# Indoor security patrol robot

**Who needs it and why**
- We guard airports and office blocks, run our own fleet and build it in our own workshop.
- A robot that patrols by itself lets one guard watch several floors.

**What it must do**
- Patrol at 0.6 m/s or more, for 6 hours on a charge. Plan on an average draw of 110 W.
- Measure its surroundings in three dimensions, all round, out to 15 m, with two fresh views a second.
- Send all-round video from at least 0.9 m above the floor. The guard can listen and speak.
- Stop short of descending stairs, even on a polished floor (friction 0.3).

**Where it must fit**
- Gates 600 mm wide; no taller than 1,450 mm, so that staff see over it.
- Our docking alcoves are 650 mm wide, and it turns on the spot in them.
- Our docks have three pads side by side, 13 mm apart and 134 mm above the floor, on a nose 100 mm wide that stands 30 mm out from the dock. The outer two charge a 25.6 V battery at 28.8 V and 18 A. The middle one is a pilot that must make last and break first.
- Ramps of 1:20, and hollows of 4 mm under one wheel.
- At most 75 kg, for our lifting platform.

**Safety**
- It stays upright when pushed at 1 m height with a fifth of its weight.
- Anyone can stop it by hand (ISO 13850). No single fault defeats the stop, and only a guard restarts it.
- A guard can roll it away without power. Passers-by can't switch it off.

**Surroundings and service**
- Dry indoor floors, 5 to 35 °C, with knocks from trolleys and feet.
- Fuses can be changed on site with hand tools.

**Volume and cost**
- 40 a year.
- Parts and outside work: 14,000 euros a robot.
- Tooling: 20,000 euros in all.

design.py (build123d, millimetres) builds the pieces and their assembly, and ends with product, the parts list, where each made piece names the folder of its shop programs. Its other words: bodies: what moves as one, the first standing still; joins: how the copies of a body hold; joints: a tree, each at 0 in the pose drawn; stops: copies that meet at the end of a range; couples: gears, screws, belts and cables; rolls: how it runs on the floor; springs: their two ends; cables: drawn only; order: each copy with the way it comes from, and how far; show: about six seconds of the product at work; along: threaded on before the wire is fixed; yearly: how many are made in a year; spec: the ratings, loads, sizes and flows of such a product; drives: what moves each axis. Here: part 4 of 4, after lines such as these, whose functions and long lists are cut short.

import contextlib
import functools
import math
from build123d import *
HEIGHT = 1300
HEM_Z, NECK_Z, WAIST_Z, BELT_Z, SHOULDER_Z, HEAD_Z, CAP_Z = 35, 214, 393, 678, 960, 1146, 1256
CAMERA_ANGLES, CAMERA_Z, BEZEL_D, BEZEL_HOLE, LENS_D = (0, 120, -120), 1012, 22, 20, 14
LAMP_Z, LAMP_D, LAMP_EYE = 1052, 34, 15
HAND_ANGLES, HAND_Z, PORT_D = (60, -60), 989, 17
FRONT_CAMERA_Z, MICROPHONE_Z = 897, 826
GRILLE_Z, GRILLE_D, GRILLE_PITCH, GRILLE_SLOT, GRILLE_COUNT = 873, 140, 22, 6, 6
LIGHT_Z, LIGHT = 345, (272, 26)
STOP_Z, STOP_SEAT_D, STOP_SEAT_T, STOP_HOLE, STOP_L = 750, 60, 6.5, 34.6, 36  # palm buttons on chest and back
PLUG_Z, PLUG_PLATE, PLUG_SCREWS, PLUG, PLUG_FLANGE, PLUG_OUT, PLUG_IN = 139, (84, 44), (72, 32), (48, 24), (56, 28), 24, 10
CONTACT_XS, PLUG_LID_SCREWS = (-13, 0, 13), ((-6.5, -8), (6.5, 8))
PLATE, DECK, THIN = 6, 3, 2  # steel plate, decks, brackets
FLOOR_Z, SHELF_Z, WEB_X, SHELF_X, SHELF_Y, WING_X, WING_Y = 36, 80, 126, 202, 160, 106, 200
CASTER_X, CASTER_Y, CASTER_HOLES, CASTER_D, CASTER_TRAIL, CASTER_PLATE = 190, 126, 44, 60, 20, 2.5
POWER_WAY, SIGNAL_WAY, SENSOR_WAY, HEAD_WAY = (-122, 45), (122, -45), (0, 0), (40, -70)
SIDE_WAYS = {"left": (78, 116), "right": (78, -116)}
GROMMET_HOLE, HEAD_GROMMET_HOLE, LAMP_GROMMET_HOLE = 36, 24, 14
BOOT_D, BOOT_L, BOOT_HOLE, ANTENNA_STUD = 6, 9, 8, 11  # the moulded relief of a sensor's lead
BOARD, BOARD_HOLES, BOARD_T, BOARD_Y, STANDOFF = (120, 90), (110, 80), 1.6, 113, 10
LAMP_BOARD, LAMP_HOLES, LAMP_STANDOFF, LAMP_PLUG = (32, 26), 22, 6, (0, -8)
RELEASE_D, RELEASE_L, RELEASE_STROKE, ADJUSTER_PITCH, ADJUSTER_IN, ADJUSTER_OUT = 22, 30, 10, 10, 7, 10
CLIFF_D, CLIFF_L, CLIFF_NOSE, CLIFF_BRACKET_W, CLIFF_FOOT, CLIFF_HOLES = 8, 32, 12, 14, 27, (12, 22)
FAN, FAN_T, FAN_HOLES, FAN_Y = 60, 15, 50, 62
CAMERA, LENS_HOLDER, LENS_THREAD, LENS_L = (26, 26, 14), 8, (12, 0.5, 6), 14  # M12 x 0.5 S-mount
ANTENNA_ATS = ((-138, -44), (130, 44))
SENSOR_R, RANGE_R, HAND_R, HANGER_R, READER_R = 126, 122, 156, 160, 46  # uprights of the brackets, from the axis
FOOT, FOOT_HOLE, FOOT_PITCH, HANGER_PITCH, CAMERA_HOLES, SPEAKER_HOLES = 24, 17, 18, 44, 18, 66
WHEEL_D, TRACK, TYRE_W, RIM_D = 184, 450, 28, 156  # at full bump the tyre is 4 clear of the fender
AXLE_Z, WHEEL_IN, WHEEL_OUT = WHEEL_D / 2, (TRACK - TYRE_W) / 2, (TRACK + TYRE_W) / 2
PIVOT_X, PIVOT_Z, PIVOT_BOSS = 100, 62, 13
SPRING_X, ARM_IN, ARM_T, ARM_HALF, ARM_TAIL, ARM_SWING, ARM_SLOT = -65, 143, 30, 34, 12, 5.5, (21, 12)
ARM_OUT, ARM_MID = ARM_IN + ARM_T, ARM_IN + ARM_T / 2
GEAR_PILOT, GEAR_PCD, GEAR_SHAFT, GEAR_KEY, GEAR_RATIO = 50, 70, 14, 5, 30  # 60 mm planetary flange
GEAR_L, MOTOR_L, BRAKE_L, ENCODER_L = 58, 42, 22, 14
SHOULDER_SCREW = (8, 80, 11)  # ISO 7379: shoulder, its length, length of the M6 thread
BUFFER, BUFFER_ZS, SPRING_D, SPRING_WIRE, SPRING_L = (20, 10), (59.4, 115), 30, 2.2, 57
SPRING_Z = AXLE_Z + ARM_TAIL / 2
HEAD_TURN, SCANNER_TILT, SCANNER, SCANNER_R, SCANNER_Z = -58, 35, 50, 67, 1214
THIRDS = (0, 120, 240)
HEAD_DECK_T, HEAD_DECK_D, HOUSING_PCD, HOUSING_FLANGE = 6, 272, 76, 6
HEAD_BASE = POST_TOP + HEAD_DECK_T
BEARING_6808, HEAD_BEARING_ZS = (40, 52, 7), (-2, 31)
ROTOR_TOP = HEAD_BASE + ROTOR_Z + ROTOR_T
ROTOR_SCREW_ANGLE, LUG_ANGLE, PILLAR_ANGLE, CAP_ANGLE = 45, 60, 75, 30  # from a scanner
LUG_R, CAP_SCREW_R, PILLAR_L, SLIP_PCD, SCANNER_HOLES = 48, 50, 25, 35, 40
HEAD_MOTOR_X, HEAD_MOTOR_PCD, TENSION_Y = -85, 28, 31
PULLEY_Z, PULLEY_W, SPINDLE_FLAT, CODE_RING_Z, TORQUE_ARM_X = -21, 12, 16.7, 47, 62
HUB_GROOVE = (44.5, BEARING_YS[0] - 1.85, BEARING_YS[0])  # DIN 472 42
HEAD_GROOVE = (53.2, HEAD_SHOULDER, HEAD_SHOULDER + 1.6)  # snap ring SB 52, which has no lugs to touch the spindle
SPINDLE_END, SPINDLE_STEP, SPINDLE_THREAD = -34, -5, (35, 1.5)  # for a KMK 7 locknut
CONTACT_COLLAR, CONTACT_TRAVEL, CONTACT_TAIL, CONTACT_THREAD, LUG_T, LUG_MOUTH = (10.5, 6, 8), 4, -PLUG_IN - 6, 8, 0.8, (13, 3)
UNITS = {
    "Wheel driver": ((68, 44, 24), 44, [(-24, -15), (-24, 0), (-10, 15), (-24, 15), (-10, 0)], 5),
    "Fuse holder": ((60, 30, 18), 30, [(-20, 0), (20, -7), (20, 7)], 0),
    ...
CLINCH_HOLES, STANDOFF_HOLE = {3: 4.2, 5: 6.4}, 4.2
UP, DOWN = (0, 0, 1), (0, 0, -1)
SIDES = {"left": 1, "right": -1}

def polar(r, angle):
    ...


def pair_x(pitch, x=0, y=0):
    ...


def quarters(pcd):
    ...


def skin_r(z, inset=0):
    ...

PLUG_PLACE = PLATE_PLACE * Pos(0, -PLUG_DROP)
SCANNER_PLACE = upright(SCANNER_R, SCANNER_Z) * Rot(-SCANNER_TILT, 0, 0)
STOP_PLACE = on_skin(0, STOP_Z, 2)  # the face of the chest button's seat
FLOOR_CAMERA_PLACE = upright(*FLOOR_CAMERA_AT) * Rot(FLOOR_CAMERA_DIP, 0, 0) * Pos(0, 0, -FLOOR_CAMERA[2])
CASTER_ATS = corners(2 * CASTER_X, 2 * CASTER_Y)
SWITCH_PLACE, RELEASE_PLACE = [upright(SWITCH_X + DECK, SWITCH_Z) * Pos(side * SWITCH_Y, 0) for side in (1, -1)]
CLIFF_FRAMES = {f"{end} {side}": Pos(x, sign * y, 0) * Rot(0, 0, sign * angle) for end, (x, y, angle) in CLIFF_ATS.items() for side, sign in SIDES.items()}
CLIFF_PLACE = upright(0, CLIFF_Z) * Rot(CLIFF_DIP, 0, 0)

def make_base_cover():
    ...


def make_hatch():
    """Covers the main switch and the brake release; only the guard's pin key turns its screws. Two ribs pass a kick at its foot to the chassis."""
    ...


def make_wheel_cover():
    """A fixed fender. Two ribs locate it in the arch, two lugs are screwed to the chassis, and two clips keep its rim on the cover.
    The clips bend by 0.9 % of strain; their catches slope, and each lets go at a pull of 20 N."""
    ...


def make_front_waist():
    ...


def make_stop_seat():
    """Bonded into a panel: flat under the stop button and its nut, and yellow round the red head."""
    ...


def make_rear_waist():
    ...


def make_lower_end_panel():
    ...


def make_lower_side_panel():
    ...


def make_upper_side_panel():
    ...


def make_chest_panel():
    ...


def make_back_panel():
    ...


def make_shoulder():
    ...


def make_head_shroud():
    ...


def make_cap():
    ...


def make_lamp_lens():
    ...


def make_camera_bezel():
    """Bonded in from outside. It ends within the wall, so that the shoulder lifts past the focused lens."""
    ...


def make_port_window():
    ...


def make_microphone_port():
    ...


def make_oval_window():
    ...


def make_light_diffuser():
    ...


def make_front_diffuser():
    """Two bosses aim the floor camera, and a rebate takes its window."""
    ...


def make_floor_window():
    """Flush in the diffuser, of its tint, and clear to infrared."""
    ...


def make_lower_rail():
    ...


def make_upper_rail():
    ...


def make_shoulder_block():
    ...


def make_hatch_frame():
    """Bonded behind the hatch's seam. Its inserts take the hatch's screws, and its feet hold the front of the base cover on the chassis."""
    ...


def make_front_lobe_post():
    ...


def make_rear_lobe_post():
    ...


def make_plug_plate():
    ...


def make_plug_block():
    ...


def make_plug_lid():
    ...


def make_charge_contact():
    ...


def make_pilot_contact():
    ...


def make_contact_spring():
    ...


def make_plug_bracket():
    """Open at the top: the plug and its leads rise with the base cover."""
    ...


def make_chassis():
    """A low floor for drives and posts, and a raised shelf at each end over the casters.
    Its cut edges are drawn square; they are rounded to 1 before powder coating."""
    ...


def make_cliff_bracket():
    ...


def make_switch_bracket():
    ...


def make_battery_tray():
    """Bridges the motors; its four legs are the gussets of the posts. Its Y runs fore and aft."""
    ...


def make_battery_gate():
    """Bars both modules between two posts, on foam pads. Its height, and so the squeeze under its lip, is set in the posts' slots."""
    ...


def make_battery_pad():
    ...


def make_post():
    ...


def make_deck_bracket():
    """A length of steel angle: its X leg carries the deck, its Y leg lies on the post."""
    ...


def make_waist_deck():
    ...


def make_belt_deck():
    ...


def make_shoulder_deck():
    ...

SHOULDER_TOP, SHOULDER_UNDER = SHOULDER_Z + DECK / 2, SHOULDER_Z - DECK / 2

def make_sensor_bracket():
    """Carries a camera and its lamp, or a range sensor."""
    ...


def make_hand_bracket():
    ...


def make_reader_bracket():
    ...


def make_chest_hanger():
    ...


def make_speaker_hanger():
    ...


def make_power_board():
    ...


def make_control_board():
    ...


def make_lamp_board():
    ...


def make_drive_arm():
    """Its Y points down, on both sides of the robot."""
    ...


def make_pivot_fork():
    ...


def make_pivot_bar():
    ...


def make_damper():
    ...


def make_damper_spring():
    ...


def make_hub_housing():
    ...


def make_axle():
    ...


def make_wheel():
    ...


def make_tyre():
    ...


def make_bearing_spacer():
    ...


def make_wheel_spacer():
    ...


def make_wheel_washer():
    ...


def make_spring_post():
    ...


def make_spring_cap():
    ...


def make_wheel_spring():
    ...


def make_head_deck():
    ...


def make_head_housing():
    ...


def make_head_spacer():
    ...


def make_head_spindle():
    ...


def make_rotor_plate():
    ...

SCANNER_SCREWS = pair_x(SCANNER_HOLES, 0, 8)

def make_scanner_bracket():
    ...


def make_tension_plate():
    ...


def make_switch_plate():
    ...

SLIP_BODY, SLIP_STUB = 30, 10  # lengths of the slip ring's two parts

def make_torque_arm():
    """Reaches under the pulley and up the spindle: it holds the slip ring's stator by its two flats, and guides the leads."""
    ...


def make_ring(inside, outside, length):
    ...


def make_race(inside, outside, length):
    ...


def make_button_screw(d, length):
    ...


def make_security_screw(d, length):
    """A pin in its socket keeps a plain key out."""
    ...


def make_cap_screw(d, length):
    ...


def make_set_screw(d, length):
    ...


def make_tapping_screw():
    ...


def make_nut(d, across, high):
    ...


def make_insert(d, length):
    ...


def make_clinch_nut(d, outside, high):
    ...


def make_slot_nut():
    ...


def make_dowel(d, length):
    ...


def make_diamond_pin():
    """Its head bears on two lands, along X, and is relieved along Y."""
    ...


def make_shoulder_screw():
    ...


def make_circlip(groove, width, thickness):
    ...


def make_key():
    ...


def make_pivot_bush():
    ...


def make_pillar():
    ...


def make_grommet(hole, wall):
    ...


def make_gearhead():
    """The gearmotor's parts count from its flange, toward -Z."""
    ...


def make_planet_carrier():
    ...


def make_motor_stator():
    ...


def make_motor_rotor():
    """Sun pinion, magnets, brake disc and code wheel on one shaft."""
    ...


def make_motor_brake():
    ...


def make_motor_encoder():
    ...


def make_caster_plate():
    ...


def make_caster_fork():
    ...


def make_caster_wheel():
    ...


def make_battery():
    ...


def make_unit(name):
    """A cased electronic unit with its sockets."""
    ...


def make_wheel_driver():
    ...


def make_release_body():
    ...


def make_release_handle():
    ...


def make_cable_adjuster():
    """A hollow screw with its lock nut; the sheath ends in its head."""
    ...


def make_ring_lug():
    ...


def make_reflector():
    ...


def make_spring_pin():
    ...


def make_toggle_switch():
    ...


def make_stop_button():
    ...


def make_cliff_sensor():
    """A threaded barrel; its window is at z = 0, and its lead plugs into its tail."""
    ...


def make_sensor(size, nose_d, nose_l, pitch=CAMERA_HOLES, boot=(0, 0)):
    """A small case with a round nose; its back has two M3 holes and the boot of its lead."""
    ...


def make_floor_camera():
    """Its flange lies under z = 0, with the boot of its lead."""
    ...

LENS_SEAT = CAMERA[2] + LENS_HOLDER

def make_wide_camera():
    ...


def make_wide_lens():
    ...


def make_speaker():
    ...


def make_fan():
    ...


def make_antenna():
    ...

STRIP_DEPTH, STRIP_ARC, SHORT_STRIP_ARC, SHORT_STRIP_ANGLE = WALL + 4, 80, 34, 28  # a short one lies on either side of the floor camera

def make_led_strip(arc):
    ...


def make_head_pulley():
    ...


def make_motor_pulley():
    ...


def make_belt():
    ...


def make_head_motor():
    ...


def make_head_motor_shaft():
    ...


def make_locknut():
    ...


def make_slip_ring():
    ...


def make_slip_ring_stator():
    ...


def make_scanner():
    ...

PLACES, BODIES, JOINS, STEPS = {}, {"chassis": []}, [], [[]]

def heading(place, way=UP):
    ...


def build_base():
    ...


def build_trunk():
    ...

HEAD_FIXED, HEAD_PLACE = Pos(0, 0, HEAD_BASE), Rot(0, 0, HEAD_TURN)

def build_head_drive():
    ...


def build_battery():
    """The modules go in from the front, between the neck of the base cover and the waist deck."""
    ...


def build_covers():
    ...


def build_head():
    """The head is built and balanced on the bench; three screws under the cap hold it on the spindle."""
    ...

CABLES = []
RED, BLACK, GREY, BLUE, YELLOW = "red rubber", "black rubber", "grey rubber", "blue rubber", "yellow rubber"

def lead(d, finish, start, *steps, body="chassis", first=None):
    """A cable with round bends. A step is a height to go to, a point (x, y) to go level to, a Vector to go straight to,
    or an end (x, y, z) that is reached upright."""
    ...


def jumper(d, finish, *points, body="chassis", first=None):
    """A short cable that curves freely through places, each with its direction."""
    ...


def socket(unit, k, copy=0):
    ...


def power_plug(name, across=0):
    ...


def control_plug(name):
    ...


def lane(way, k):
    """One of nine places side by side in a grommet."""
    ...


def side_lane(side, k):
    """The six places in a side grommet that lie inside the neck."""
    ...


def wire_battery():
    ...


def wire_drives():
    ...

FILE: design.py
def wire_safety():
    lead(5, RED, socket("Contactor", 4), 146, socket("Contactor", 1, 1))
    lead(3, RED, socket("Contactor", 0, 1), 137, socket("Precharge resistor", 0))
    lead(3, RED, socket("Precharge resistor", 1), 118, socket("Precharge relay", 0))
    lead(3, RED, socket("Precharge relay", 1), 137, socket("Contactor", 6, 1))
    lead(3, YELLOW, socket("Contactor", 7, 1), 152, socket("Precharge relay", 2))  # branches off the second contactor's coil cable
    # The palm buttons' leads are long enough to lay chest and back panel aside
    chest, back = [tuple((Rot(0, 0, turn) * STOP_PLACE * Pos(0, 0, -STOP_L)).position) for turn in (0, 180)]
    lead(3, YELLOW, chest, (165, 0), (150, -59), lane(SIGNAL_WAY, -2), 610, socket("Safety relay", 6))
    lead(3, YELLOW, back, (-164, 0), lane(POWER_WAY, 6), 600, (-116, 70), socket("Safety relay", 2))
    lead(3, YELLOW, tuple((RELEASE_PLACE * Pos(0, RELEASE_D / 2 - 1, 12 - RELEASE_L)).position), 152, (118, -40), Vector(116, -70, 170), (112, -102),
         lane(SIDE_WAYS["right"], 10), 492, (56, -96), socket("Safety relay", 4))
    for k, (side, s) in enumerate(SIDES.items()):
        lead(3, YELLOW, socket("Contactor", 7, k), 170, (-104, s * 100), (62, s * 98), side_lane(side, 1), 496, (54, s * 90), socket("Safety relay", (1, 5)[k]))
        for n, (end, *past) in enumerate((["front", (92, s * 134)], ["rear", (-96, s * 134), (60, s * 134)])):
            tail = CLIFF_FRAMES[f"{end} {side}"] * CLIFF_PLACE * Pos(0, 0, -CLIFF_L)
            lead(3, GREY, tuple(tail.position), (tail * Pos(0, 0, -22)).position, 170, *past, side_lane(side, 4 - n), 516 - 64 * k - 4 * n,
                 (50, s * 130), *([] if k else [(-16 - 26 * n, 90)]), control_plug(f"{end} {side} cliff"))
    r, near = skin_r(LIGHT_Z, STRIP_DEPTH), SHORT_STRIP_ANGLE - SHORT_STRIP_ARC / 2 + 2
    lead(3, GREY, (*polar(r, -SHORT_STRIP_ANGLE), LIGHT_Z), lane(SIGNAL_WAY, 4), 460, (56, -58), control_plug("front strip"))
    lead(3, GREY, (*polar(r, -near), LIGHT_Z), polar(r - 24, -near), polar(r - 24, near), polar(r, near))
    lead(3, GREY, (-r, 0, LIGHT_Z), (20 - r, 0), lane(POWER_WAY, 3), 466, (-126, 10), (-60, -58), control_plug("rear strip"))


def wire_trunk():
    lead(4, RED, power_plug("converter"), 454, (-10, 40), socket("Converter", 0))
    lead(3, RED, power_plug("control"), 446, control_plug("supply"))
    lead(3, RED, power_plug("safety"), 484, socket("Safety relay", 0))
    lead(3, YELLOW, socket("Safety relay", 3), 486, control_plug("safety"))
    for k, (end, *past) in enumerate([[socket("Computer", 12), (-70, 52)], [socket("Ethernet switch", 0), (-150, 66), (-120, 125)], [socket("Router", 0), (-100, -130)], [socket("Amplifier", 2)]]):
        lead(4, RED, socket("Converter", k + 1), 520 + 8 * k, lane(POWER_WAY, k), 764 - 8 * k, *past, end)
    lead(3, GREY, control_plug("computer"), 510, (40, -45), lane(SIGNAL_WAY, 0), 762, (20, -52), socket("Computer", 0))
    lead(4, BLUE, socket("Computer", 11), 772, socket("Ethernet switch", 1))
    lead(4, BLUE, socket("Router", 1), 756, socket("Ethernet switch", 2))
    lead(3, GREY, socket("Computer", 3), 766, socket("Amplifier", 0))
    lead(3, BLACK, (34 - HANGER_R, 0, GRILLE_Z), (-105, 0), 780, socket("Amplifier", 1))
    for k, (x, y) in enumerate(ANTENNA_ATS):
        lead(3, BLACK, (x, y, SHOULDER_TOP - ANTENNA_STUD - BOOT_L), 790, (x / 4, -44), socket("Router", 2 + k))
    lead(4, BLACK, (HANGER_R - BOOT_L, 0, FRONT_CAMERA_Z), (60, 0), 820, socket("Computer", 1))
    boot, bend = [(FLOOR_CAMERA_PLACE * Pos(0, 0, -n * BOOT_L)).position for n in (1, 2)]
    lead(3, BLACK, tuple(boot), bend, lane(SIGNAL_WAY, 10), 784, (20, -30), socket("Computer", 5))
    lead(3, BLACK, (HANGER_R - BOOT_L, 0, MICROPHONE_Z), (90, 0), 800, socket("Computer", 10))
    for k, (angle, port) in enumerate(zip(CAMERA_ANGLES, (6, 8, 4))):
        lead(4, BLACK, (*polar(SENSOR_R + THIN - BOOT_L, angle), CAMERA_Z), polar(10, angle), 830, socket("Computer", port))
        lead(2, GREY, (*polar(SENSOR_R + LAMP_STANDOFF, angle), LAMP_Z + LAMP_PLUG[1]), polar(80, angle), 1024, lane(SIGNAL_WAY, 1 + k), 520 + 3 * k, (124, -126), control_plug("lamps"))
    for k, (side, s) in enumerate(SIDES.items()):
        lead(4, BLACK, (0, s * (RANGE_R + THIN - BOOT_L), LAMP_Z + LAMP_PLUG[1]), (0, s * 11), 840, socket("Computer", 9 if s > 0 else 2))
        lead(3, GREY, (*polar(HAND_R - BOOT_L, HAND_ANGLES[k]), HAND_Z), polar(60, HAND_ANGLES[k]), lane(SIGNAL_WAY, 5 - k), 534 + 5 * k, (116, -120), control_plug(f"{side} hand"))
        lead(2, BLACK, (FAN / 2, s * (FAN_Y - 10), SHOULDER_TOP + 8), (48, s * (FAN_Y - 10)), 1000, lane(SIGNAL_WAY, 7 - k), 546 + 3 * k, (50, -40), control_plug("fans"))


def wire_head():
    stub, top = ROTOR_TOP - SLIP_BODY - SLIP_STUB, HEAD_BASE + 45
    left, right = pair_x(9, *HEAD_WAY)
    lead(5, RED, socket("Contactor", 5, 1), 164, (-160, -50), (-110, -40), 318, (-146, 14), lane(POWER_WAY, 6), 435, (-156, 30), (-120, -122), socket("Motor fuses", 0))
    lead(3, RED, socket("Motor fuses", 3), 570, (-104, -110), (-92, 52), lane(POWER_WAY, 8), 1004, (-40, -30), right, top + 8, socket("Head driver", 2))
    lead(3, BLACK, socket("Bus bar", 2), 178, (-102, -98), (-102, -32), 314, (-113, 0), lane(POWER_WAY, 2), 420, Vector(-96, -50, 445), 580, (-146, -30), (-146, 52), lane(POWER_WAY, 7), 996, (-116, 10), (-44, -36), HEAD_WAY, top + 14, socket("Head driver", 4))
    lead(3, GREY, control_plug("head CAN"), 556, (128, -112), (153, -42), lane(SIGNAL_WAY, 8), 1034, (60, -45), left, top, (108, -20), socket("Head driver", 3))
    lead(3, BLACK, (HEAD_MOTOR_X, -16, top + 16), (HEAD_MOTOR_X, -50), (50, -50), socket("Head driver", 0))
    lead(3, GREY, (0, READER_R + BOOT_L, HEAD_BASE + CODE_RING_Z + 4), (0, 78), socket("Head driver", 1))
    lead(3, RED, power_plug("scanners"), 560, (-30, 45), lane(POWER_WAY, 5), 1030, (-1.7, 0, stub))
    lead(3, BLUE, (1.7, 0, stub), 810, socket("Ethernet switch", 3))
    out = polar(46, HEAD_TURN + ROTOR_SCREW_ANGLE)
    lead(3, BLUE, (0, 0, ROTOR_TOP + 2.5), ROTOR_TOP + 15, out, ROTOR_TOP + 52, socket("Rotor switch", 3), body="head")
    for k, turn in enumerate(THIRDS):
        gland = HEAD_PLACE * Rot(0, 0, turn) * SCANNER_PLACE * Pos(0, SCANNER / 2, 5)
        crest = (*polar(32, HEAD_TURN + turn), CAP_Z - 4)
        jumper(3, BLACK, (tuple(gland.position), heading(gland, (0, 1, 0))), (crest, (*polar(-1, HEAD_TURN + turn), 0)), (socket("Rotor switch", k), DOWN), body="head")


for stage in (build_base, build_trunk, build_head_drive, build_battery, build_covers, build_head,
              wire_battery, wire_drives, wire_safety, wire_trunk, wire_head):
    stage()


def copies(piece, shape):
    return [place * shape for place in PLACES[piece]]


if __name__ == "__main__":
    assembly = Compound(children=[
        *copies("Base cover", make_base_cover()),  # Base cover
        *copies("Lower end panel", make_lower_end_panel()),  # Lower end panel
        *copies("Lower side panel", make_lower_side_panel()),  # Lower side panel
        *copies("Upper side panel", make_upper_side_panel()),  # Upper side panel
        *copies("Chest panel", make_chest_panel()),  # Chest panel
        *copies("Back panel", make_back_panel()),  # Back panel
        *copies("Shoulder", make_shoulder()),  # Shoulder
        *copies("Front waist", make_front_waist()),  # Front waist
        *copies("Rear waist", make_rear_waist()),  # Rear waist
        *copies("Cap", make_cap()),  # Cap
        *copies("Wheel cover", make_wheel_cover()),  # Wheel cover
        *copies("Head shroud", make_head_shroud()),  # Head shroud
        *copies("Lamp lens", make_lamp_lens()),  # Lamp lens
        *copies("Camera bezel", make_camera_bezel()),  # Camera bezel
        *copies("Port window", make_port_window()),  # Port window
        *copies("Microphone port", make_microphone_port()),  # Microphone port
        *copies("Oval window", make_oval_window()),  # Oval window
        *copies("Light diffuser", make_light_diffuser()),  # Light diffuser
        *copies("Front diffuser", make_front_diffuser()),  # Front diffuser
        *copies("Floor window", make_floor_window()),  # Floor window
        *copies("Lower rail", make_lower_rail()),  # Lower rail
        *copies("Upper rail", make_upper_rail()),  # Upper rail
        *copies("Shoulder block", make_shoulder_block()),  # Shoulder block
        *copies("Hatch", make_hatch()),  # Hatch
        *copies("Hatch frame", make_hatch_frame()),  # Hatch frame
        *copies("Front lobe post", make_front_lobe_post()),  # Front lobe post
        *copies("Rear lobe post", make_rear_lobe_post()),  # Rear lobe post
        *copies("Stop seat", make_stop_seat()),  # Stop seat
        *copies("Torque arm", make_torque_arm()),  # Torque arm
        *copies("Damper", make_damper()),  # Damper
        *copies("Plug block", make_plug_block()),  # Plug block
        *copies("Plug lid", make_plug_lid()),  # Plug lid
        *copies("Plug plate", make_plug_plate()),  # Plug plate
        *copies("Charge contact", make_charge_contact()),  # Charge contact
        *copies("Pilot contact", make_pilot_contact()),  # Pilot contact
        *copies("Contact spring", make_contact_spring()),  # Contact spring
        *copies("Wheel spring", make_wheel_spring()),  # Wheel spring
        *copies("Damper spring", make_damper_spring()),  # Damper spring
        *copies("Chassis", make_chassis()),  # Chassis
        *copies("Battery tray", make_battery_tray()),  # Battery tray
        *copies("Battery gate", make_battery_gate()),  # Battery gate
        *copies("Plug bracket", make_plug_bracket()),  # Plug bracket
        *copies("Switch bracket", make_switch_bracket()),  # Switch bracket
        *copies("Cliff bracket", make_cliff_bracket()),  # Cliff bracket
        *copies("Speaker hanger", make_speaker_hanger()),  # Speaker hanger
        *copies("Deck bracket", make_deck_bracket()),  # Deck bracket
        *copies("Wheel washer", make_wheel_washer()),  # Wheel washer
        *copies("Waist deck", make_waist_deck()),  # Waist deck
        *copies("Belt deck", make_belt_deck()),  # Belt deck
        *copies("Drive arm", make_drive_arm()),  # Drive arm
        *copies("Pivot fork", make_pivot_fork()),  # Pivot fork
        *copies("Hub housing", make_hub_housing()),  # Hub housing
        *copies("Battery pad", make_battery_pad()),  # Battery pad
        *copies("Post", make_post()),  # Post
        *copies("Shoulder deck", make_shoulder_deck()),  # Shoulder deck
        *copies("Sensor bracket", make_sensor_bracket()),  # Sensor bracket
        *copies("Hand bracket", make_hand_bracket()),  # Hand bracket
        *copies("Reader bracket", make_reader_bracket()),  # Reader bracket
        *copies("Chest hanger", make_chest_hanger()),  # Chest hanger
        *copies("Scanner bracket", make_scanner_bracket()),  # Scanner bracket
        *copies("Tension plate", make_tension_plate()),  # Tension plate
        *copies("Switch plate", make_switch_plate()),  # Switch plate
        *copies("Wheel", make_wheel()),  # Wheel
        *copies("Spring cap", make_spring_cap()),  # Spring cap
        *copies("Head deck", make_head_deck()),  # Head deck
        *copies("Head housing", make_head_housing()),  # Head housing
        *copies("Head spacer", make_head_spacer()),  # Head spacer
        *copies("Head spindle", make_head_spindle()),  # Head spindle
        *copies("Rotor plate", make_rotor_plate()),  # Rotor plate
        *copies("Axle", make_axle()),  # Axle
        *copies("Pivot bar", make_pivot_bar()),  # Pivot bar
        *copies("Bearing spacer", make_bearing_spacer()),  # Bearing spacer
        *copies("Wheel spacer", make_wheel_spacer()),  # Wheel spacer
        *copies("Spring post", make_spring_post()),  # Spring post
        *copies("Tyre", make_tyre()),  # Tyre
        *copies("Power board", make_power_board()),  # Power board
        *copies("Control board", make_control_board()),  # Control board
        *copies("Lamp board", make_lamp_board()),  # Lamp board
        *copies("Gearhead", make_gearhead()),  # Gearhead
        *copies("Planet carrier", make_planet_carrier()),  # Planet carrier
        *copies("Motor stator", make_motor_stator()),  # Motor stator
        *copies("Motor rotor", make_motor_rotor()),  # Motor rotor
        *copies("Motor brake", make_motor_brake()),  # Motor brake
        *copies("Motor encoder", make_motor_encoder()),  # Motor encoder
        *copies("Caster plate", make_caster_plate()),  # Caster plate
        *copies("Caster fork", make_caster_fork()),  # Caster fork
        *copies("Caster wheel", make_caster_wheel()),  # Caster wheel
        *copies("Head motor", make_head_motor()),  # Head motor
        *copies("Head motor shaft", make_head_motor_shaft()),  # Head motor shaft
        *copies("Head pulley", make_head_pulley()),  # Head pulley
        *copies("Motor pulley", make_motor_pulley()),  # Motor pulley
        *copies("Belt", make_belt()),  # Belt
        *copies("Slip ring", make_slip_ring()),  # Slip ring
        *copies("Slip ring stator", make_slip_ring_stator()),  # Slip ring stator
        *copies("Code ring", make_race(44, 60, 8)),  # Code ring
        *copies("Read head", make_sensor((26, 12, 14), 8, 1.5)),  # Read head
        *copies("Scanner", make_scanner()),  # Scanner
        *copies("Wide camera", make_wide_camera()),  # Wide camera
        *copies("Wide lens", make_wide_lens()),  # Wide lens
        *copies("Front camera", make_sensor((29, 29, 15), LENS_D, 16.5)),  # Front camera
        *copies("Floor camera", make_floor_camera()),  # Floor camera
        *copies("Microphone", make_sensor((26, 20, 12), 12, 25)),  # Microphone
        *copies("Range sensor", make_sensor((56, 24, 12), 12, 1, LAMP_HOLES, LAMP_PLUG)),  # Range sensor
        *copies("Hand sensor", make_sensor((26, 12, 7), 6, 1)),  # Hand sensor
        *copies("Cliff sensor", make_cliff_sensor()),  # Cliff sensor
        *copies("Battery", make_battery()),  # Battery
        *copies("Wheel driver", make_wheel_driver()),  # Wheel driver
        *copies("Fuse holder", make_unit("Fuse holder")),  # Fuse holder
        *copies("Bus bar", make_unit("Bus bar")),  # Bus bar
        *copies("Contactor", make_unit("Contactor")),  # Contactor
        *copies("Charge diode", make_unit("Charge diode")),  # Charge diode
        *copies("Motor fuses", make_unit("Motor fuses")),  # Motor fuses
        *copies("Battery guard", make_unit("Battery guard")),  # Battery guard
        *copies("Logic fuse", make_unit("Logic fuse")),  # Logic fuse
        *copies("Precharge resistor", make_unit("Precharge resistor")),  # Precharge resistor
        *copies("Precharge relay", make_unit("Precharge relay")),  # Precharge relay
        *copies("Converter", make_unit("Converter")),  # Converter
        *copies("Safety relay", make_unit("Safety relay")),  # Safety relay
        *copies("Computer", make_unit("Computer")),  # Computer
        *copies("Ethernet switch", make_unit("Ethernet switch")),  # Ethernet switch
        *copies("Router", make_unit("Router")),  # Router
        *copies("Amplifier", make_unit("Amplifier")),  # Amplifier
        *copies("Head driver", make_unit("Head driver")),  # Head driver
        *copies("Rotor switch", make_unit("Rotor switch")),  # Rotor switch
        *copies("Toggle switch", make_toggle_switch()),  # Toggle switch
        *copies("Switch nut", make_nut(12, 18, 6)),  # Switch nut
        *copies("Release body", make_release_body()),  # Release body
        *copies("Release handle", make_release_handle()),  # Release handle
        *copies("Release nut", make_nut(RELEASE_D, 27, 4)),  # Release nut
        *copies("Cable adjuster", make_cable_adjuster()),  # Cable adjuster
        *copies("Sensor nut", make_nut(CLIFF_D, 13, 4)),  # Sensor nut
        *copies("Ring lug", make_ring_lug()),  # Ring lug
        *copies("Dock reflector", make_reflector()),  # Dock reflector
        *copies("Stop button", make_stop_button()),  # Stop button
        *copies("Stop button nut", make_nut(22, 27, 4)),  # Stop button nut
        *copies("Speaker", make_speaker()),  # Speaker
        *copies("Fan", make_fan()),  # Fan
        *copies("Antenna", make_antenna()),  # Antenna
        *copies("Antenna nut", make_nut(6, 10, 5.2)),  # Antenna nut
        *copies("LED strip", make_led_strip(STRIP_ARC)),  # LED strip
        *copies("Short LED strip", make_led_strip(SHORT_STRIP_ARC)),  # Short LED strip
        *copies("Grommet", make_grommet(GROMMET_HOLE, DECK)),  # Grommet
        *copies("Head grommet", make_grommet(HEAD_GROMMET_HOLE, HEAD_DECK_T)),  # Head grommet
        *copies("Lamp grommet", make_grommet(LAMP_GROMMET_HOLE, THIN)),  # Lamp grommet
        *copies("Buffer", make_ring(9.6, *BUFFER)),  # Buffer
        *copies("Bearing 6004 inner", make_race(20, 27, 12)),  # Bearing 6004 inner
        *copies("Bearing 6004 outer", make_race(27.1, 42, 12)),  # Bearing 6004 outer
        *copies("Bearing 6808 inner", make_race(40, 44, 7)),  # Bearing 6808 inner
        *copies("Bearing 6808 outer", make_race(44.1, 52, 7)),  # Bearing 6808 outer
        *copies("Circlip 42", make_circlip(HUB_GROOVE[0], 4.1, 1.75)),  # Circlip 42
        *copies("Circlip 52", make_circlip(HEAD_GROOVE[0], 2.3, 1.5)),  # Circlip 52
        *copies("Wave spring", make_ring(40.3, 44, HEAD_BEARING_ZS[0] - SPINDLE_STEP)),  # Wave spring
        *copies("Locknut", make_locknut()),  # Locknut
        *copies("Pivot bush", make_pivot_bush()),  # Pivot bush
        *copies("Wheel key", make_key()),  # Wheel key
        *copies("Dowel 4x12", make_dowel(4, 12)),  # Dowel 4x12
        *copies("Diamond pin", make_diamond_pin()),  # Diamond pin
        *copies("Dowel 3x8", make_dowel(3, 8)),  # Dowel 3x8
        *copies("Spring pin", make_spring_pin()),  # Spring pin
        *copies("Clinch nut M3", make_clinch_nut(3, 6.3, 1.5)),  # Clinch nut M3
        *copies("Clinch nut M5", make_clinch_nut(5, 8.7, 2)),  # Clinch nut M5
        *copies("Slot nut", make_slot_nut()),  # Slot nut
        *copies("Pillar", make_pillar()),  # Pillar
        *copies("Standoff M3x10", make_ring(3, STANDOFF_HOLE, STANDOFF)),  # Standoff M3x10
        *copies("Standoff M3x6", make_ring(3, STANDOFF_HOLE, LAMP_STANDOFF)),  # Standoff M3x6
        *copies("Insert M3", make_insert(3, 4)),  # Insert M3
        *copies("Insert M4", make_insert(4, 6)),  # Insert M4
        *copies("Tapping screw", make_tapping_screw()),  # Tapping screw
        *copies("Cap screw M4x12", make_cap_screw(4, 12)),  # Cap screw M4x12
        *copies("Cap screw M5x50", make_cap_screw(5, 50)),  # Cap screw M5x50
        *copies("Panel screw M4x10", make_security_screw(4, 10)),  # Panel screw M4x10
        *copies("Security screw M3x8", make_security_screw(3, 8)),  # Security screw M3x8
        *copies("Shoulder screw", make_shoulder_screw()),  # Shoulder screw
        *copies("Screw M3x6", make_button_screw(3, 6)),  # Screw M3x6
        *copies("Screw M3x8", make_button_screw(3, 8)),  # Screw M3x8
        *copies("Screw M3x10", make_button_screw(3, 10)),  # Screw M3x10
        *copies("Screw M3x20", make_button_screw(3, 20)),  # Screw M3x20
        *copies("Screw M4x8", make_button_screw(4, 8)),  # Screw M4x8
        *copies("Screw M4x10", make_button_screw(4, 10)),  # Screw M4x10
        *copies("Screw M4x12", make_button_screw(4, 12)),  # Screw M4x12
        *copies("Screw M4x16", make_button_screw(4, 16)),  # Screw M4x16
        *copies("Screw M5x10", make_button_screw(5, 10)),  # Screw M5x10
        *copies("Screw M5x12", make_button_screw(5, 12)),  # Screw M5x12
        *copies("Screw M6x16", make_button_screw(6, 16)),  # Screw M6x16
        *copies("Screw M6x20", make_button_screw(6, 20)),  # Screw M6x20
        *copies("Screw M6x40", make_button_screw(6, 40)),  # Screw M6x40
        *copies("Screw M8x20", make_button_screw(8, 20)),  # Screw M8x20
        *copies("Set screw M3x5", make_set_screw(3, 5)),  # Set screw M3x5
        *copies("Set screw M4x6", make_set_screw(4, 6)),  # Set screw M4x6
        *copies("Set screw M4x16", make_set_screw(4, 16)),  # Set screw M4x16
    ])


# ---- The product

WHITE, GLOSS_BLACK, SMOKE, DARK, PALE_BLUE = "#f2f2f0 paint", "#0b0b0d paint", "#15151a plastic", "black plastic", "#aab8ff plastic"
POWDER, ZINC, ANODISED = "black paint", "zinc steel", "aluminium"
STEEL, FREE_STEEL, ALU, SHEET_ALU = "mild steel S235", "free-cutting steel 11SMnPb30", "aluminium 6061-T6", "aluminium 5052-H32"
GEARMOTOR = "brushless servo motor 24 V 100 W, 0.25 N m, with planetary gearbox 30:1, spring brake with cable release, and 1000-line encoder"
HEAD_GEARMOTOR = "brushless geared motor 24 V 15 W, 14:1, 0.3 N m at 280 rpm"
CASTER = "swivel castor 60 mm, urethane tread, 50 kg"
SLIP_RING = "capsule slip ring 22 mm, 12 circuits of 2 A, for 100 Mbit Ethernet"
THIN_BEARING = "ball bearing 6808-2RS 40 x 52 x 7"
RELEASE = "pull handle with detent, stroke 10, with equaliser for two Bowden wires, with 2 NC interlock contacts 24 V 1 A"


def made(name, material, finish):
    return {"folder": name.lower().replace(" ", "_"), "material": material, "finish": finish}


def bought(what, grams=None, finish=None, **more):
    return {"bought": what, **({"grams": grams} if grams else {}), **({"finish": finish} if finish else {}), **more}


def thread(d, start, end, pitch=None, male=False):
    return {"male": male, "d": d, "pitch": pitch or {3: 0.5, 4: 0.7, 5: 0.8, 6: 1}[d], "from": start, "to": end}


def tapped(d, points, z0, z1):
    return [thread(d, (x, y, z0), (x, y, z1)) for x, y in points]


def cased(name, what, grams, finish):
    return bought(what, grams, finish, threads=tapped(4, pair_x(UNITS[name][1]), 0, 8))


def hinge(name, on, at, axis, **more):
    return {"name": name, "type": "hinge", "on": on, "moves": name, "at": at, "axis": axis, **more}


SENSOR_THREADS = tapped(3, pair_x(CAMERA_HOLES), 0, 6)
ACROSS = (0, 1, 0)
JOINTS = [hinge("head", "chassis", (0, 0, HEAD_BASE + 18), UP), hinge("head motor", "chassis", (HEAD_MOTOR_X, 0, HEAD_BASE + 10), UP)]
COUPLES = [{"follows": "head motor", "drive": "head", "between": ["Motor pulley-1", "Head pulley-1"], "belt": "Belt-1"}]
DRIVES = [{"joint": "head", "by": ["Head motor-1", "Head motor shaft-1"], "rated": 0.5, "peak": 1.1, "speed": 360, "brake": False}]
STOPS, SPRINGS = [], []
for n, (side, sign) in enumerate(SIDES.items(), 1):
    twist = {"flexes": "Pivot bar-1"} if sign < 0 else {}  # the bar goes with the left arm, and twists between the two
    JOINTS += [hinge(f"{side} arm", "chassis", (PIVOT_X, sign * ARM_MID, PIVOT_Z), ACROSS, range=[-ARM_SWING, ARM_SWING], **twist),  # from a hollow to a sill
               hinge(f"{side} wheel", f"{side} arm", (0, sign * TRACK / 2, AXLE_Z), ACROSS),
               hinge(f"{side} rotor", f"{side} arm", (0, sign * (ARM_IN - GEAR_L), AXLE_Z), ACROSS)]
    COUPLES += [{"follows": f"{side} rotor", "drive": f"{side} wheel", "ratio": GEAR_RATIO, "between": [f"Motor rotor-{n}", f"Planet carrier-{n}"], "unit": True}]
    DRIVES += [{"joint": f"{side} wheel", "by": [f"Motor stator-{n}", f"Motor rotor-{n}"], "rated": 6, "peak": 15, "speed": 435, "brake": True}]
    STOPS += [{"joint": f"{side} arm", "at": at, "between": [f"Drive arm-{n}", f"Buffer-{n + 2 * (at > 0)}"]} for at in (-ARM_SWING, ARM_SWING)]
    SPRINGS += [{"copy": f"Wheel spring-{n}", "from": [f"{side} arm", (SPRING_X, sign * ARM_MID, SPRING_Z)], "to": ["chassis", (SPRING_X, sign * ARM_MID, SPRING_Z + SPRING_L)]}]
for n, (x, y) in enumerate(CASTER_ATS, 1):
    JOINTS += [hinge(f"caster {n}", "chassis", (x, y, SHELF_Z - 12), UP), hinge(f"caster wheel {n}", f"caster {n}", (x - CASTER_TRAIL, y, CASTER_D / 2), ACROSS)]
for n, (x, pin) in enumerate(zip(CONTACT_XS, ("Charge contact-1", "Pilot contact-1", "Charge contact-2")), 1):
    seat, collar = [tuple((PLUG_PLACE * Pos(x, 0, z)).position) for z in (-PLUG_IN, CONTACT_COLLAR[1])]
    JOINTS += [{"name": f"contact {n}", "type": "slide", "on": "chassis", "moves": f"contact {n}", "at": collar, "axis": heading(PLUG_PLACE), "range": [-CONTACT_TRAVEL, 0]}]
    STOPS += [{"joint": f"contact {n}", "at": at, "between": [pin, other]} for at, other in ((0, "Plug block-1"), (-CONTACT_TRAVEL, "Plug lid-1"))]
    SPRINGS += [{"copy": f"Contact spring-{n}", "from": ["chassis", seat], "to": [f"contact {n}", collar]}]
JOINTS += [{"name": "release", "type": "slide", "on": "chassis", "moves": "release", "at": tuple(RELEASE_PLACE.position), "axis": heading(RELEASE_PLACE),
            "range": [0, RELEASE_STROKE], "holds_by": ["Release body-1", "Release handle-1"]}]
STOPS += [{"joint": "release", "at": at, "between": ["Release handle-1", "Release body-1"]} for at in (0, RELEASE_STROKE)]

product = {
    "name": "SQ-2 indoor security patrol robot",
    "yearly": 40,
    "pieces": {
        "Base cover": made("Base cover", "ABS", WHITE),
        "Lower end panel": made("Lower end panel", "ABS", WHITE),
        "Lower side panel": made("Lower side panel", "ABS", WHITE),
        "Upper side panel": made("Upper side panel", "ABS", WHITE),
        "Chest panel": made("Chest panel", "ABS", WHITE),
        "Back panel": made("Back panel", "ABS", WHITE),
        "Shoulder": made("Shoulder", "ABS", WHITE),
        "Front waist": made("Front waist", "PA12", WHITE),
        "Rear waist": made("Rear waist", "PA12", WHITE),
        "Cap": made("Cap", "PA12", WHITE),
        "Wheel cover": made("Wheel cover", "PA12", GLOSS_BLACK),
        "Head shroud": made("Head shroud", "PA12", GLOSS_BLACK),
        "Lamp lens": made("Lamp lens", "resin", "#fffbe8 plastic"),
        "Camera bezel": made("Camera bezel", "resin", "white plastic"),
        "Port window": made("Port window", "resin", SMOKE),

        "Microphone port": made("Microphone port", "resin", SMOKE),
        "Oval window": made("Oval window", "resin", SMOKE),
        "Light diffuser": made("Light diffuser", "PA12", PALE_BLUE),
        "Front diffuser": made("Front diffuser", "PA12", PALE_BLUE),
        "Floor window": made("Floor window", "resin", PALE_BLUE),
        "Lower rail": made("Lower rail", "PA12", "grey plastic"),
        "Upper rail": made("Upper rail", "PA12", "grey plastic"),
        "Shoulder block": made("Shoulder block", "PA12", "grey plastic"),
        "Hatch": made("Hatch", "PA12", WHITE),
        "Hatch frame": made("Hatch frame", "PA12", "grey plastic"),
        "Front lobe post": made("Front lobe post", "PA12", "grey plastic"),
        "Rear lobe post": made("Rear lobe post", "PA12", "grey plastic"),
        "Stop seat": made("Stop seat", "PA12", "yellow plastic"),
        "Torque arm": made("Torque arm", "PA12", "grey plastic"),
        "Damper": made("Damper", "PA12", "grey plastic"),
        "Plug block": made("Plug block", "PA12", DARK),
        "Plug lid": made("Plug lid", "PA12", DARK),
        "Plug plate": made("Plug plate", SHEET_ALU, ANODISED),
        "Charge contact": made("Charge contact", "brass C360", "gold"),
        "Pilot contact": made("Pilot contact", "brass C360", "gold"),
        "Contact spring": made("Contact spring", "stainless steel 304", "stainless steel"),
        "Wheel spring": made("Wheel spring", "spring steel", "blackened steel"),
        "Damper spring": made("Damper spring", "spring steel", "blackened steel"),
        "Chassis": made("Chassis", STEEL, POWDER),
        "Battery tray": made("Battery tray", STEEL, POWDER),
        "Battery gate": made("Battery gate", STEEL, ZINC),
        "Plug bracket": made("Plug bracket", STEEL, ZINC),
        "Switch bracket": made("Switch bracket", STEEL, ZINC),
        "Cliff bracket": made("Cliff bracket", STEEL, ZINC),
        "Speaker hanger": made("Speaker hanger", STEEL, ZINC),
        "Deck bracket": made("Deck bracket", STEEL, ZINC),
        "Wheel washer": made("Wheel washer", STEEL, ZINC),
        "Waist deck": made("Waist deck", STEEL, ZINC),
        "Belt deck": made("Belt deck", STEEL, ZINC),
        "Drive arm": made("Drive arm", STEEL, "blackened steel"),
        "Pivot fork": made("Pivot fork", STEEL, "blackened steel"),
        "Hub housing": made("Hub housing", STEEL, "blackened steel"),
        "Battery pad": made("Battery pad", "foam", "black rubber"),
        "Post": made("Post", "aluminium 6063-T6", ANODISED),
        "Shoulder deck": made("Shoulder deck", SHEET_ALU, ANODISED),
        "Sensor bracket": made("Sensor bracket", SHEET_ALU, ANODISED),
        "Hand bracket": made("Hand bracket", SHEET_ALU, ANODISED),
        "Reader bracket": made("Reader bracket", SHEET_ALU, ANODISED),
        "Chest hanger": made("Chest hanger", SHEET_ALU, ANODISED),
        "Scanner bracket": made("Scanner bracket", SHEET_ALU, ANODISED),
        "Tension plate": made("Tension plate", SHEET_ALU, ANODISED),
        "Switch plate": made("Switch plate", SHEET_ALU, ANODISED),
        "Wheel": made("Wheel", ALU, ANODISED),
        "Spring cap": made("Spring cap", ALU, ANODISED),
        "Head deck": made("Head deck", ALU, ANODISED),
        "Head housing": made("Head housing", ALU, ANODISED),
        "Head spacer": made("Head spacer", ALU, ANODISED),
        "Head spindle": made("Head spindle", ALU, ANODISED),
        "Rotor plate": made("Rotor plate", ALU, ANODISED),
        "Axle": made("Axle", "steel C45", "blackened steel"),
        "Pivot bar": made("Pivot bar", "steel C45", "blackened steel"),
        "Bearing spacer": made("Bearing spacer", FREE_STEEL, ZINC),
        "Wheel spacer": made("Wheel spacer", FREE_STEEL, ZINC),
        "Spring post": made("Spring post", FREE_STEEL, ZINC),
        "Tyre": made("Tyre", "rubber NR", "#d9bf85 rubber"),
        "Power board": made("Power board", "FR4", "green plastic"),
        "Control board": made("Control board", "FR4", "green plastic"),
        "Lamp board": made("Lamp board", "FR4", "green plastic"),
        "Gearhead": bought(GEARMOTOR, 800, "steel", threads=tapped(5, quarters(GEAR_PCD), 0, -12)),
        "Planet carrier": bought(GEARMOTOR, 450, "steel"),
        "Motor stator": bought(GEARMOTOR, 520, POWDER),
        "Motor rotor": bought(GEARMOTOR, 230, "steel"),
        "Motor brake": bought(GEARMOTOR, 340, ZINC),
        "Motor encoder": bought(GEARMOTOR, 40, DARK),
        "Caster plate": bought(CASTER, 140, ZINC),
        "Caster fork": bought(CASTER, 140, ZINC),
        "Caster wheel": bought(CASTER, 80, "dark grey plastic"),
        "Head motor": bought(HEAD_GEARMOTOR, 310, "steel", threads=tapped(3, quarters(HEAD_MOTOR_PCD), 0, 7)),
        "Head motor shaft": bought(HEAD_GEARMOTOR, 20, "steel"),
        "Head pulley": bought("timing pulley HTD 3M, 80 teeth, bore 35", 120, ANODISED, threads=[thread(4, (17.5, 0, PULLEY_W / 2), (36, 0, PULLEY_W / 2))]),
        "Motor pulley": bought("timing pulley HTD 3M, 20 teeth, bore 8", 11, ANODISED, threads=[thread(3, (-4, 0, -3.5), (-9, 0, -3.5))]),
        "Belt": bought("timing belt HTD 330-3M-9", 8, "black rubber", material="rubber"),
        "Slip ring": bought(SLIP_RING, 30, DARK),
        "Slip ring stator": bought(SLIP_RING, 8, DARK),
        "Code ring": bought("magnetic encoder ring 44 x 60 x 8 with index", 70, "dark grey plastic"),
        "Read head": bought("magnetic encoder read head 5 V, 16384 counts a turn", 10, DARK, threads=SENSOR_THREADS),
        "Scanner": bought("2D laser scanner 50 x 50 x 70, 20 m, Ethernet, 24 V 3.6 W (takes 10 to 30)", 130, "#16171c plastic", threads=tapped(3, SCANNER_SCREWS, 0, 6)),
        "Wide camera": bought("USB camera 5 V 1 W with M12 lens holder", 28, DARK, threads=[*SENSOR_THREADS, thread(LENS_THREAD[0], (0, 0, LENS_SEAT), (0, 0, CAMERA[2]), LENS_THREAD[1])]),
        "Wide lens": bought("fisheye lens M12 x 0.5, 150 degrees", 7, SMOKE, material="glass", threads=[thread(LENS_THREAD[0], (0, 0, 0), (0, 0, -LENS_THREAD[2]), LENS_THREAD[1], True)]),
        "Front camera": bought("USB camera 8 MP 5 V 1.5 W with M12 lens", 45, DARK, threads=SENSOR_THREADS),
        "Floor camera": bought("USB time-of-flight depth camera module 5 V 1 W, 90 x 60 degrees, 2 m, 30 frames a second", 6, DARK),
        "Microphone": bought("USB microphone 5 V 0.2 W", 25, DARK, threads=SENSOR_THREADS),
        "Range sensor": bought("USB time-of-flight range sensor 5 V 1.5 W", 50, DARK, threads=tapped(3, pair_x(LAMP_HOLES), 0, 6)),
        "Hand sensor": bought("infrared proximity sensor 5 V 0.1 W", 6, DARK, threads=SENSOR_THREADS),
        "Cliff sensor": bought("laser distance sensor 5 V 0.15 W, range 300 mm, 5 ms, M8 barrel with plug", 9, DARK,
                               threads=[thread(CLIFF_D, (0, 0, 0), (0, 0, 6 - CLIFF_L), 1, True)]),
        "Sensor nut": bought("ISO4035 M8x1"),
        "Battery": bought("stackable LiFePO4 battery pack 12.8 V 30 Ah for series use, with 50 A protection board, balancer, thermistor, charge counter, isolated CAN and keyed plug sockets", 4250, "dark blue plastic"),
        "Wheel driver": cased("Wheel driver", "brushless servo driver 24 V (takes 18 to 36), 8 A rated, 16 A peak, CAN, with regulated brake output", 160, POWDER),
        "Fuse holder": cased("Fuse holder", "two-way fuse holder with common battery stud, 40 A and 25 A 32 V fuses", 60, DARK),
        "Bus bar": cased("Bus bar", "negative bus bar 100 A, 7 studs", 80, DARK),
        "Contactor": cased("Contactor", "DC contactor 50 A with mirror contact, coil 24 V 2 W with diode", 260, DARK),
        "Charge diode": cased("Charge diode", "ideal diode and charge switch module 40 V 30 A, fed from its input, with pilot and inhibit inputs", 70, ANODISED),
        "Motor fuses": cased("Motor fuses", "three-way mini blade fuse holder with common feed stud, 15 A, 15 A and 5 A 32 V fuses", 35, DARK),
        "Battery guard": cased("Battery guard", "low-voltage disconnect switch module 24 V 10 A, off under 24.0 V, on over 26.0 V, 1 mA when off", 40, DARK),
        "Logic fuse": cased("Logic fuse", "fuse holder with 10 A 32 V fuse", 15, DARK),
        "Precharge resistor": cased("Precharge resistor", "aluminium-cased precharge resistor 33 ohm", 25, ANODISED),
        "Precharge relay": cased("Precharge relay", "relay with forcibly guided contacts 6 A, coil 24 V 0.7 W with diode", 30, DARK),
        "Converter": cased("Converter", "DC-DC converter 24 V to 12 V 10 A (takes 18 to 36)", 480, ANODISED),
        "Safety relay": cased("Safety relay", "two-channel safety relay 24 V 2 W with contactor monitoring, monitored reset, two instant outputs and one on-delayed output", 280, "yellow plastic"),
        "Computer": cased("Computer", "fanless industrial computer 12 V 35 W", 2600, "dark grey paint"),
        "Ethernet switch": cased("Ethernet switch", "Ethernet switch 12 V 2 W", 280, POWDER),
        "Router": cased("Router", "LTE and WLAN router 12 V 4 W", 300, POWDER),
        "Amplifier": cased("Amplifier", "audio amplifier 12 V 3 W", 120, ANODISED),
        "Head driver": cased("Head driver", "brushless servo driver 24 V 3 A (takes 18 to 36), CAN", 80, POWDER),
        "Rotor switch": cased("Rotor switch", "miniature Ethernet switch 24 V 1 W with power taps", 18, DARK),
        "Toggle switch": bought("toggle switch 50 A 24 V, M12 bush", 45, DARK, threads=[thread(12, (0, 0, 0), (0, 0, -12), 1, True)]),
        "Switch nut": bought("ISO4035 M12x1"),
        "Release body": bought(RELEASE, 60, DARK, threads=[thread(RELEASE_D, (0, 0, 0), (0, 0, -12), 1, True), *tapped(5, pair_x(ADJUSTER_PITCH), -RELEASE_L, -12 - RELEASE_STROKE)]),
        "Release handle": bought(RELEASE, 25, "yellow plastic"),
        "Release nut": bought("panel nut M22x1", 7, ZINC, threads=[thread(RELEASE_D, (0, 0, 0), (0, 0, 4), 1)]),
        "Cable adjuster": bought("Bowden adjuster M5 with lock nut", 3, "brass", threads=[thread(5, (0, 0, 0), (0, 0, -ADJUSTER_IN), male=True)]),
        "Ring lug": bought("insulated crimp ring lug for M3, 4 mm2", 1, "copper"),
        "Dock reflector": bought("self-adhesive reflector 16 x 9 for the dock's photocell", 1, "white plastic"),
        "Stop button": bought("latching emergency stop button 22 mm with 40 mm palm head, 2 NC, 24 V 1 A", 50, "red plastic", threads=[thread(22, (0, 0, 0), (0, 0, -12), 1, True)]),
        "Stop button nut": bought("stop button nut M22x1", 7, ZINC, threads=[thread(22, (0, 0, 0), (0, 0, 4), 1)]),
        "Speaker": bought("loudspeaker 80 mm 8 ohm 3 W", 280, DARK),
        "Fan": bought("fan 60 x 15, 24 V 1.5 W", 45, DARK),
        "Antenna": bought("stub antenna, M6 stud", 15, DARK, threads=[thread(6, (0, 0, 0), (0, 0, -ANTENNA_STUD), male=True)]),
        "Antenna nut": bought("ISO4032 M6"),
        "LED strip": bought("self-adhesive blue LED strip 24 V 1.2 W", 8, "white plastic"),
        "Short LED strip": bought("self-adhesive blue LED strip 24 V 0.6 W", 4, "white plastic"),
        "Grommet": bought("rubber grommet 32 x 36", 4, "black rubber", material="rubber"),
        "Head grommet": bought("rubber grommet 20 x 24", 2, "black rubber", material="rubber"),
        "Lamp grommet": bought("rubber grommet 10 x 14", 1, "black rubber", material="rubber"),
        "Buffer": bought("rubber buffer ring 10 x 20 x 10", 3, "black rubber", material="rubber"),
        "Bearing 6004 inner": bought("BEARING 6004"),
        "Bearing 6004 outer": bought("BEARING 6004"),
        "Bearing 6808 inner": bought(THIN_BEARING, 14, "steel"),
        "Bearing 6808 outer": bought(THIN_BEARING, 19, "steel"),
        "Circlip 42": bought("circlip DIN 472 42 x 1.75", 6, "blackened steel", material="spring steel", flexible=True),
        "Circlip 52": bought("circlip without lugs SB 52 x 1.5", 4, "blackened steel", material="spring steel", flexible=True),
        "Wave spring": bought("wave spring washer 40 x 44, free height 5, 60 N at 3", 3, "stainless steel", material="spring steel"),
        "Locknut": bought("locknut KMK 7 M35x1.5 with locking insert", 70, "blackened steel", threads=[thread(35, (0, 0, 0), (0, 0, 9), 1.5)]),
        "Pivot bush": bought("flanged plain bearing 12 x 14 x 12", 5, "bronze", material="sintered bronze"),
        "Wheel key": bought("parallel key DIN 6885 A 6 x 6 x 16", 4, "steel"),
        "Dowel 4x12": bought("ISO2338 4x12"),
        "Diamond pin": bought("diamond locating pin, hardened and ground, shank 4 m6 x 6, head 3.95 x 7, lands 1", 1, "steel"),
        "Dowel 3x8": bought("ISO2338 3x8"),
        "Spring pin": bought("slotted spring pin ISO 8752 4 x 22", 1.4, "blackened steel"),
        "Clinch nut M3": bought("CLINCH M3"),
        "Clinch nut M5": bought("CLINCH M5"),
        "Slot nut": bought("T-slot nut M5 with holding ball, for 25 mm profile", 4, ZINC, threads=tapped(5, [(0, 0)], 0, -4)),
        "Pillar": bought("hexagon spacer M3 x 25, male and female", 5, "brass", threads=[thread(3, (0, 0, 0), (0, 0, -4.5), male=True), *tapped(3, [(0, 0)], PILLAR_L, PILLAR_L - 8)]),
        "Standoff M3x10": bought("STANDOFF M3x10"),
        "Standoff M3x6": bought("STANDOFF M3x6"),
        "Insert M3": bought("INSERT M3x4"),
        "Insert M4": bought("INSERT M4x6"),
        "Tapping screw": bought("TAPPING 2.2x6.5"),
        "Cap screw M4x12": bought("ISO4762 M4x12 with locking patch", finish="blackened steel"),
        "Cap screw M5x50": bought("ISO4762 M5x50 with locking patch", finish="blackened steel"),
        "Panel screw M4x10": bought("ISO7380 M4x10 with tamper-resistant pin socket", finish="blackened steel"),
        "Security screw M3x8": bought("ISO7380 M3x8 with locking patch and tamper-resistant pin socket"),
        "Shoulder screw": bought("shoulder screw ISO 7379 8 x 80, M6, with locking patch", 39, "blackened steel", threads=[thread(6, (0, 0, 0), (0, 0, -SHOULDER_SCREW[2]), male=True)]),
        "Screw M3x6": bought("ISO7380 M3x6 with locking patch"),
        "Screw M3x8": bought("ISO7380 M3x8 with locking patch"),
        "Screw M3x10": bought("ISO7380 M3x10 with locking patch"),
        "Screw M3x20": bought("ISO7380 M3x20 with locking patch"),
        "Screw M4x8": bought("ISO7380 M4x8 with locking patch"),
        "Screw M4x10": bought("ISO7380 M4x10 with locking patch"),
        "Screw M4x12": bought("ISO7380 M4x12 with locking patch"),
        "Screw M4x16": bought("ISO7380 M4x16 with locking patch"),
        "Screw M5x10": bought("ISO7380 M5x10 with locking patch"),
        "Screw M5x12": bought("ISO7380 M5x12 with locking patch"),
        "Screw M6x16": bought("ISO7380 M6x16 with locking patch"),
        "Screw M6x20": bought("ISO7380 M6x20 with locking patch"),
        "Screw M6x40": bought("ISO7380 M6x40 with locking patch"),
        "Screw M8x20": bought("ISO7380 M8x20 with locking patch"),
        "Set screw M3x5": bought("ISO4026 M3x5 with locking patch", finish="blackened steel"),
        "Set screw M4x6": bought("ISO4026 M4x6 with locking patch", finish="blackened steel"),
        "Set screw M4x16": bought("ISO4026 M4x16 with locking patch", finish="blackened steel"),
    },
    "bodies": BODIES,
    "joins": JOINS,
    "joints": JOINTS,
    "stops": STOPS,
    "couples": COUPLES,
    "springs": SPRINGS,
    "drives": DRIVES,
    "rolls": {"along": [1, 0, 0], "wheels": [["left wheel", "Tyre-1"], ["right wheel", "Tyre-2"], *([f"caster wheel {n}", f"Caster wheel-{n}"] for n in (1, 2, 3, 4))]},
    # Battery rail, 25.6 V, 40 A, 6 mm2: two modules in series > main fuse > main switch > first contactor's input stud; return by the bus bar.
    #   Each module reports its charge, cell voltages and temperature to the control board by isolated CAN.
    # Charging, 28.8 V, 18 A, 4 mm2: plus contact > diode and charge switch > 25 A fuse > battery stud, ahead of main fuse and main switch; minus
    #   contact > bus bar. The dock feeds the charge switch, and the short pilot contact alone closes it, so a flat or switched-off robot charges,
    #   and the power contacts never break current and are dead away from the dock. A running control board can hold it open.
    # Motor rail, 25.6 V, 35 A peak, 6 mm2: two contactors in series > motor fuses > each wheel driver (15 A, 2.5 mm2) and the head driver (5 A, 1 mm2).
    #   The second contactor closes 0.5 s after the first, when the resistor across it has charged the drivers' capacitors.
    #   A relay in series with the resistor closes with the first contactor and opens with the second.
    #   Each wheel driver has a phase (3 x 1.5 mm2), a brake and an encoder cable to its own gearmotor; the head driver has the motor's and the read head's.
    #   All three take CAN from the control board, which the computer commands by RS-232.
    # Logic rail, 25.6 V, 6 A: first contactor's input stud > 6 mm2 > 10 A fuse > 2.5 mm2 > battery guard > power board, fused there to the converter,
    #   two 24 V regulators and, by the slip ring, the scanners. The guard sheds all load at 24.0 V, before the packs trip, and gives it back on the dock.
    # 24 V, twice 0.5 A, held there at the dock's 28.8 V: control board with lamps, light strips and fans; safety relay with its three coils.
    # 12 V, 10 A: converter > computer, Ethernet switch, router, amplifier (speaker). The computer's USB (5 V) feeds the cameras, floor camera, range sensors and microphone.
    # 5 V, 0.5 A: control board > four cliff sensors (no echo or an open lead counts as a drop) and two hand sensors.
    # Collision: a jolt at the control board's accelerometer, or a wheel's current above what its ramp asks, halts both drives.
    # Stop: both contacts of each palm button and of the release handle, and the control board's 50 ms watchdog > safety relay > a contactor on each
    #   channel, and the precharge relay on the second.
    #   The motor rail drops and the spring brakes close. It comes back only on the guard's reset, by the control board, with the mirror contacts of all three closed.
    # Pushing needs no power: the release handle opens both brakes by Bowden wires, and keeps the stop circuit open, so the robot can't drive off with it out.
    "cables": CABLES,
    "order": STEPS[0],
    "show": [{"move": {"head": 360}, "seconds": 1.2, "steady": True},
             {"move": {"roll": 400, "head": 900}, "seconds": 1.8, "steady": True},
             {"light": True, "move": {"head": 1260}, "seconds": 1.2, "steady": True},
             {"move": {"roll": 800, "head": 1800}, "seconds": 1.8, "steady": True}],
    # volts and watts are estimates
    "spec": {"size": [505, 512, HEIGHT], "grams": 65000, "volts": 25.6, "watts": 110, "run_hours": 6},
}
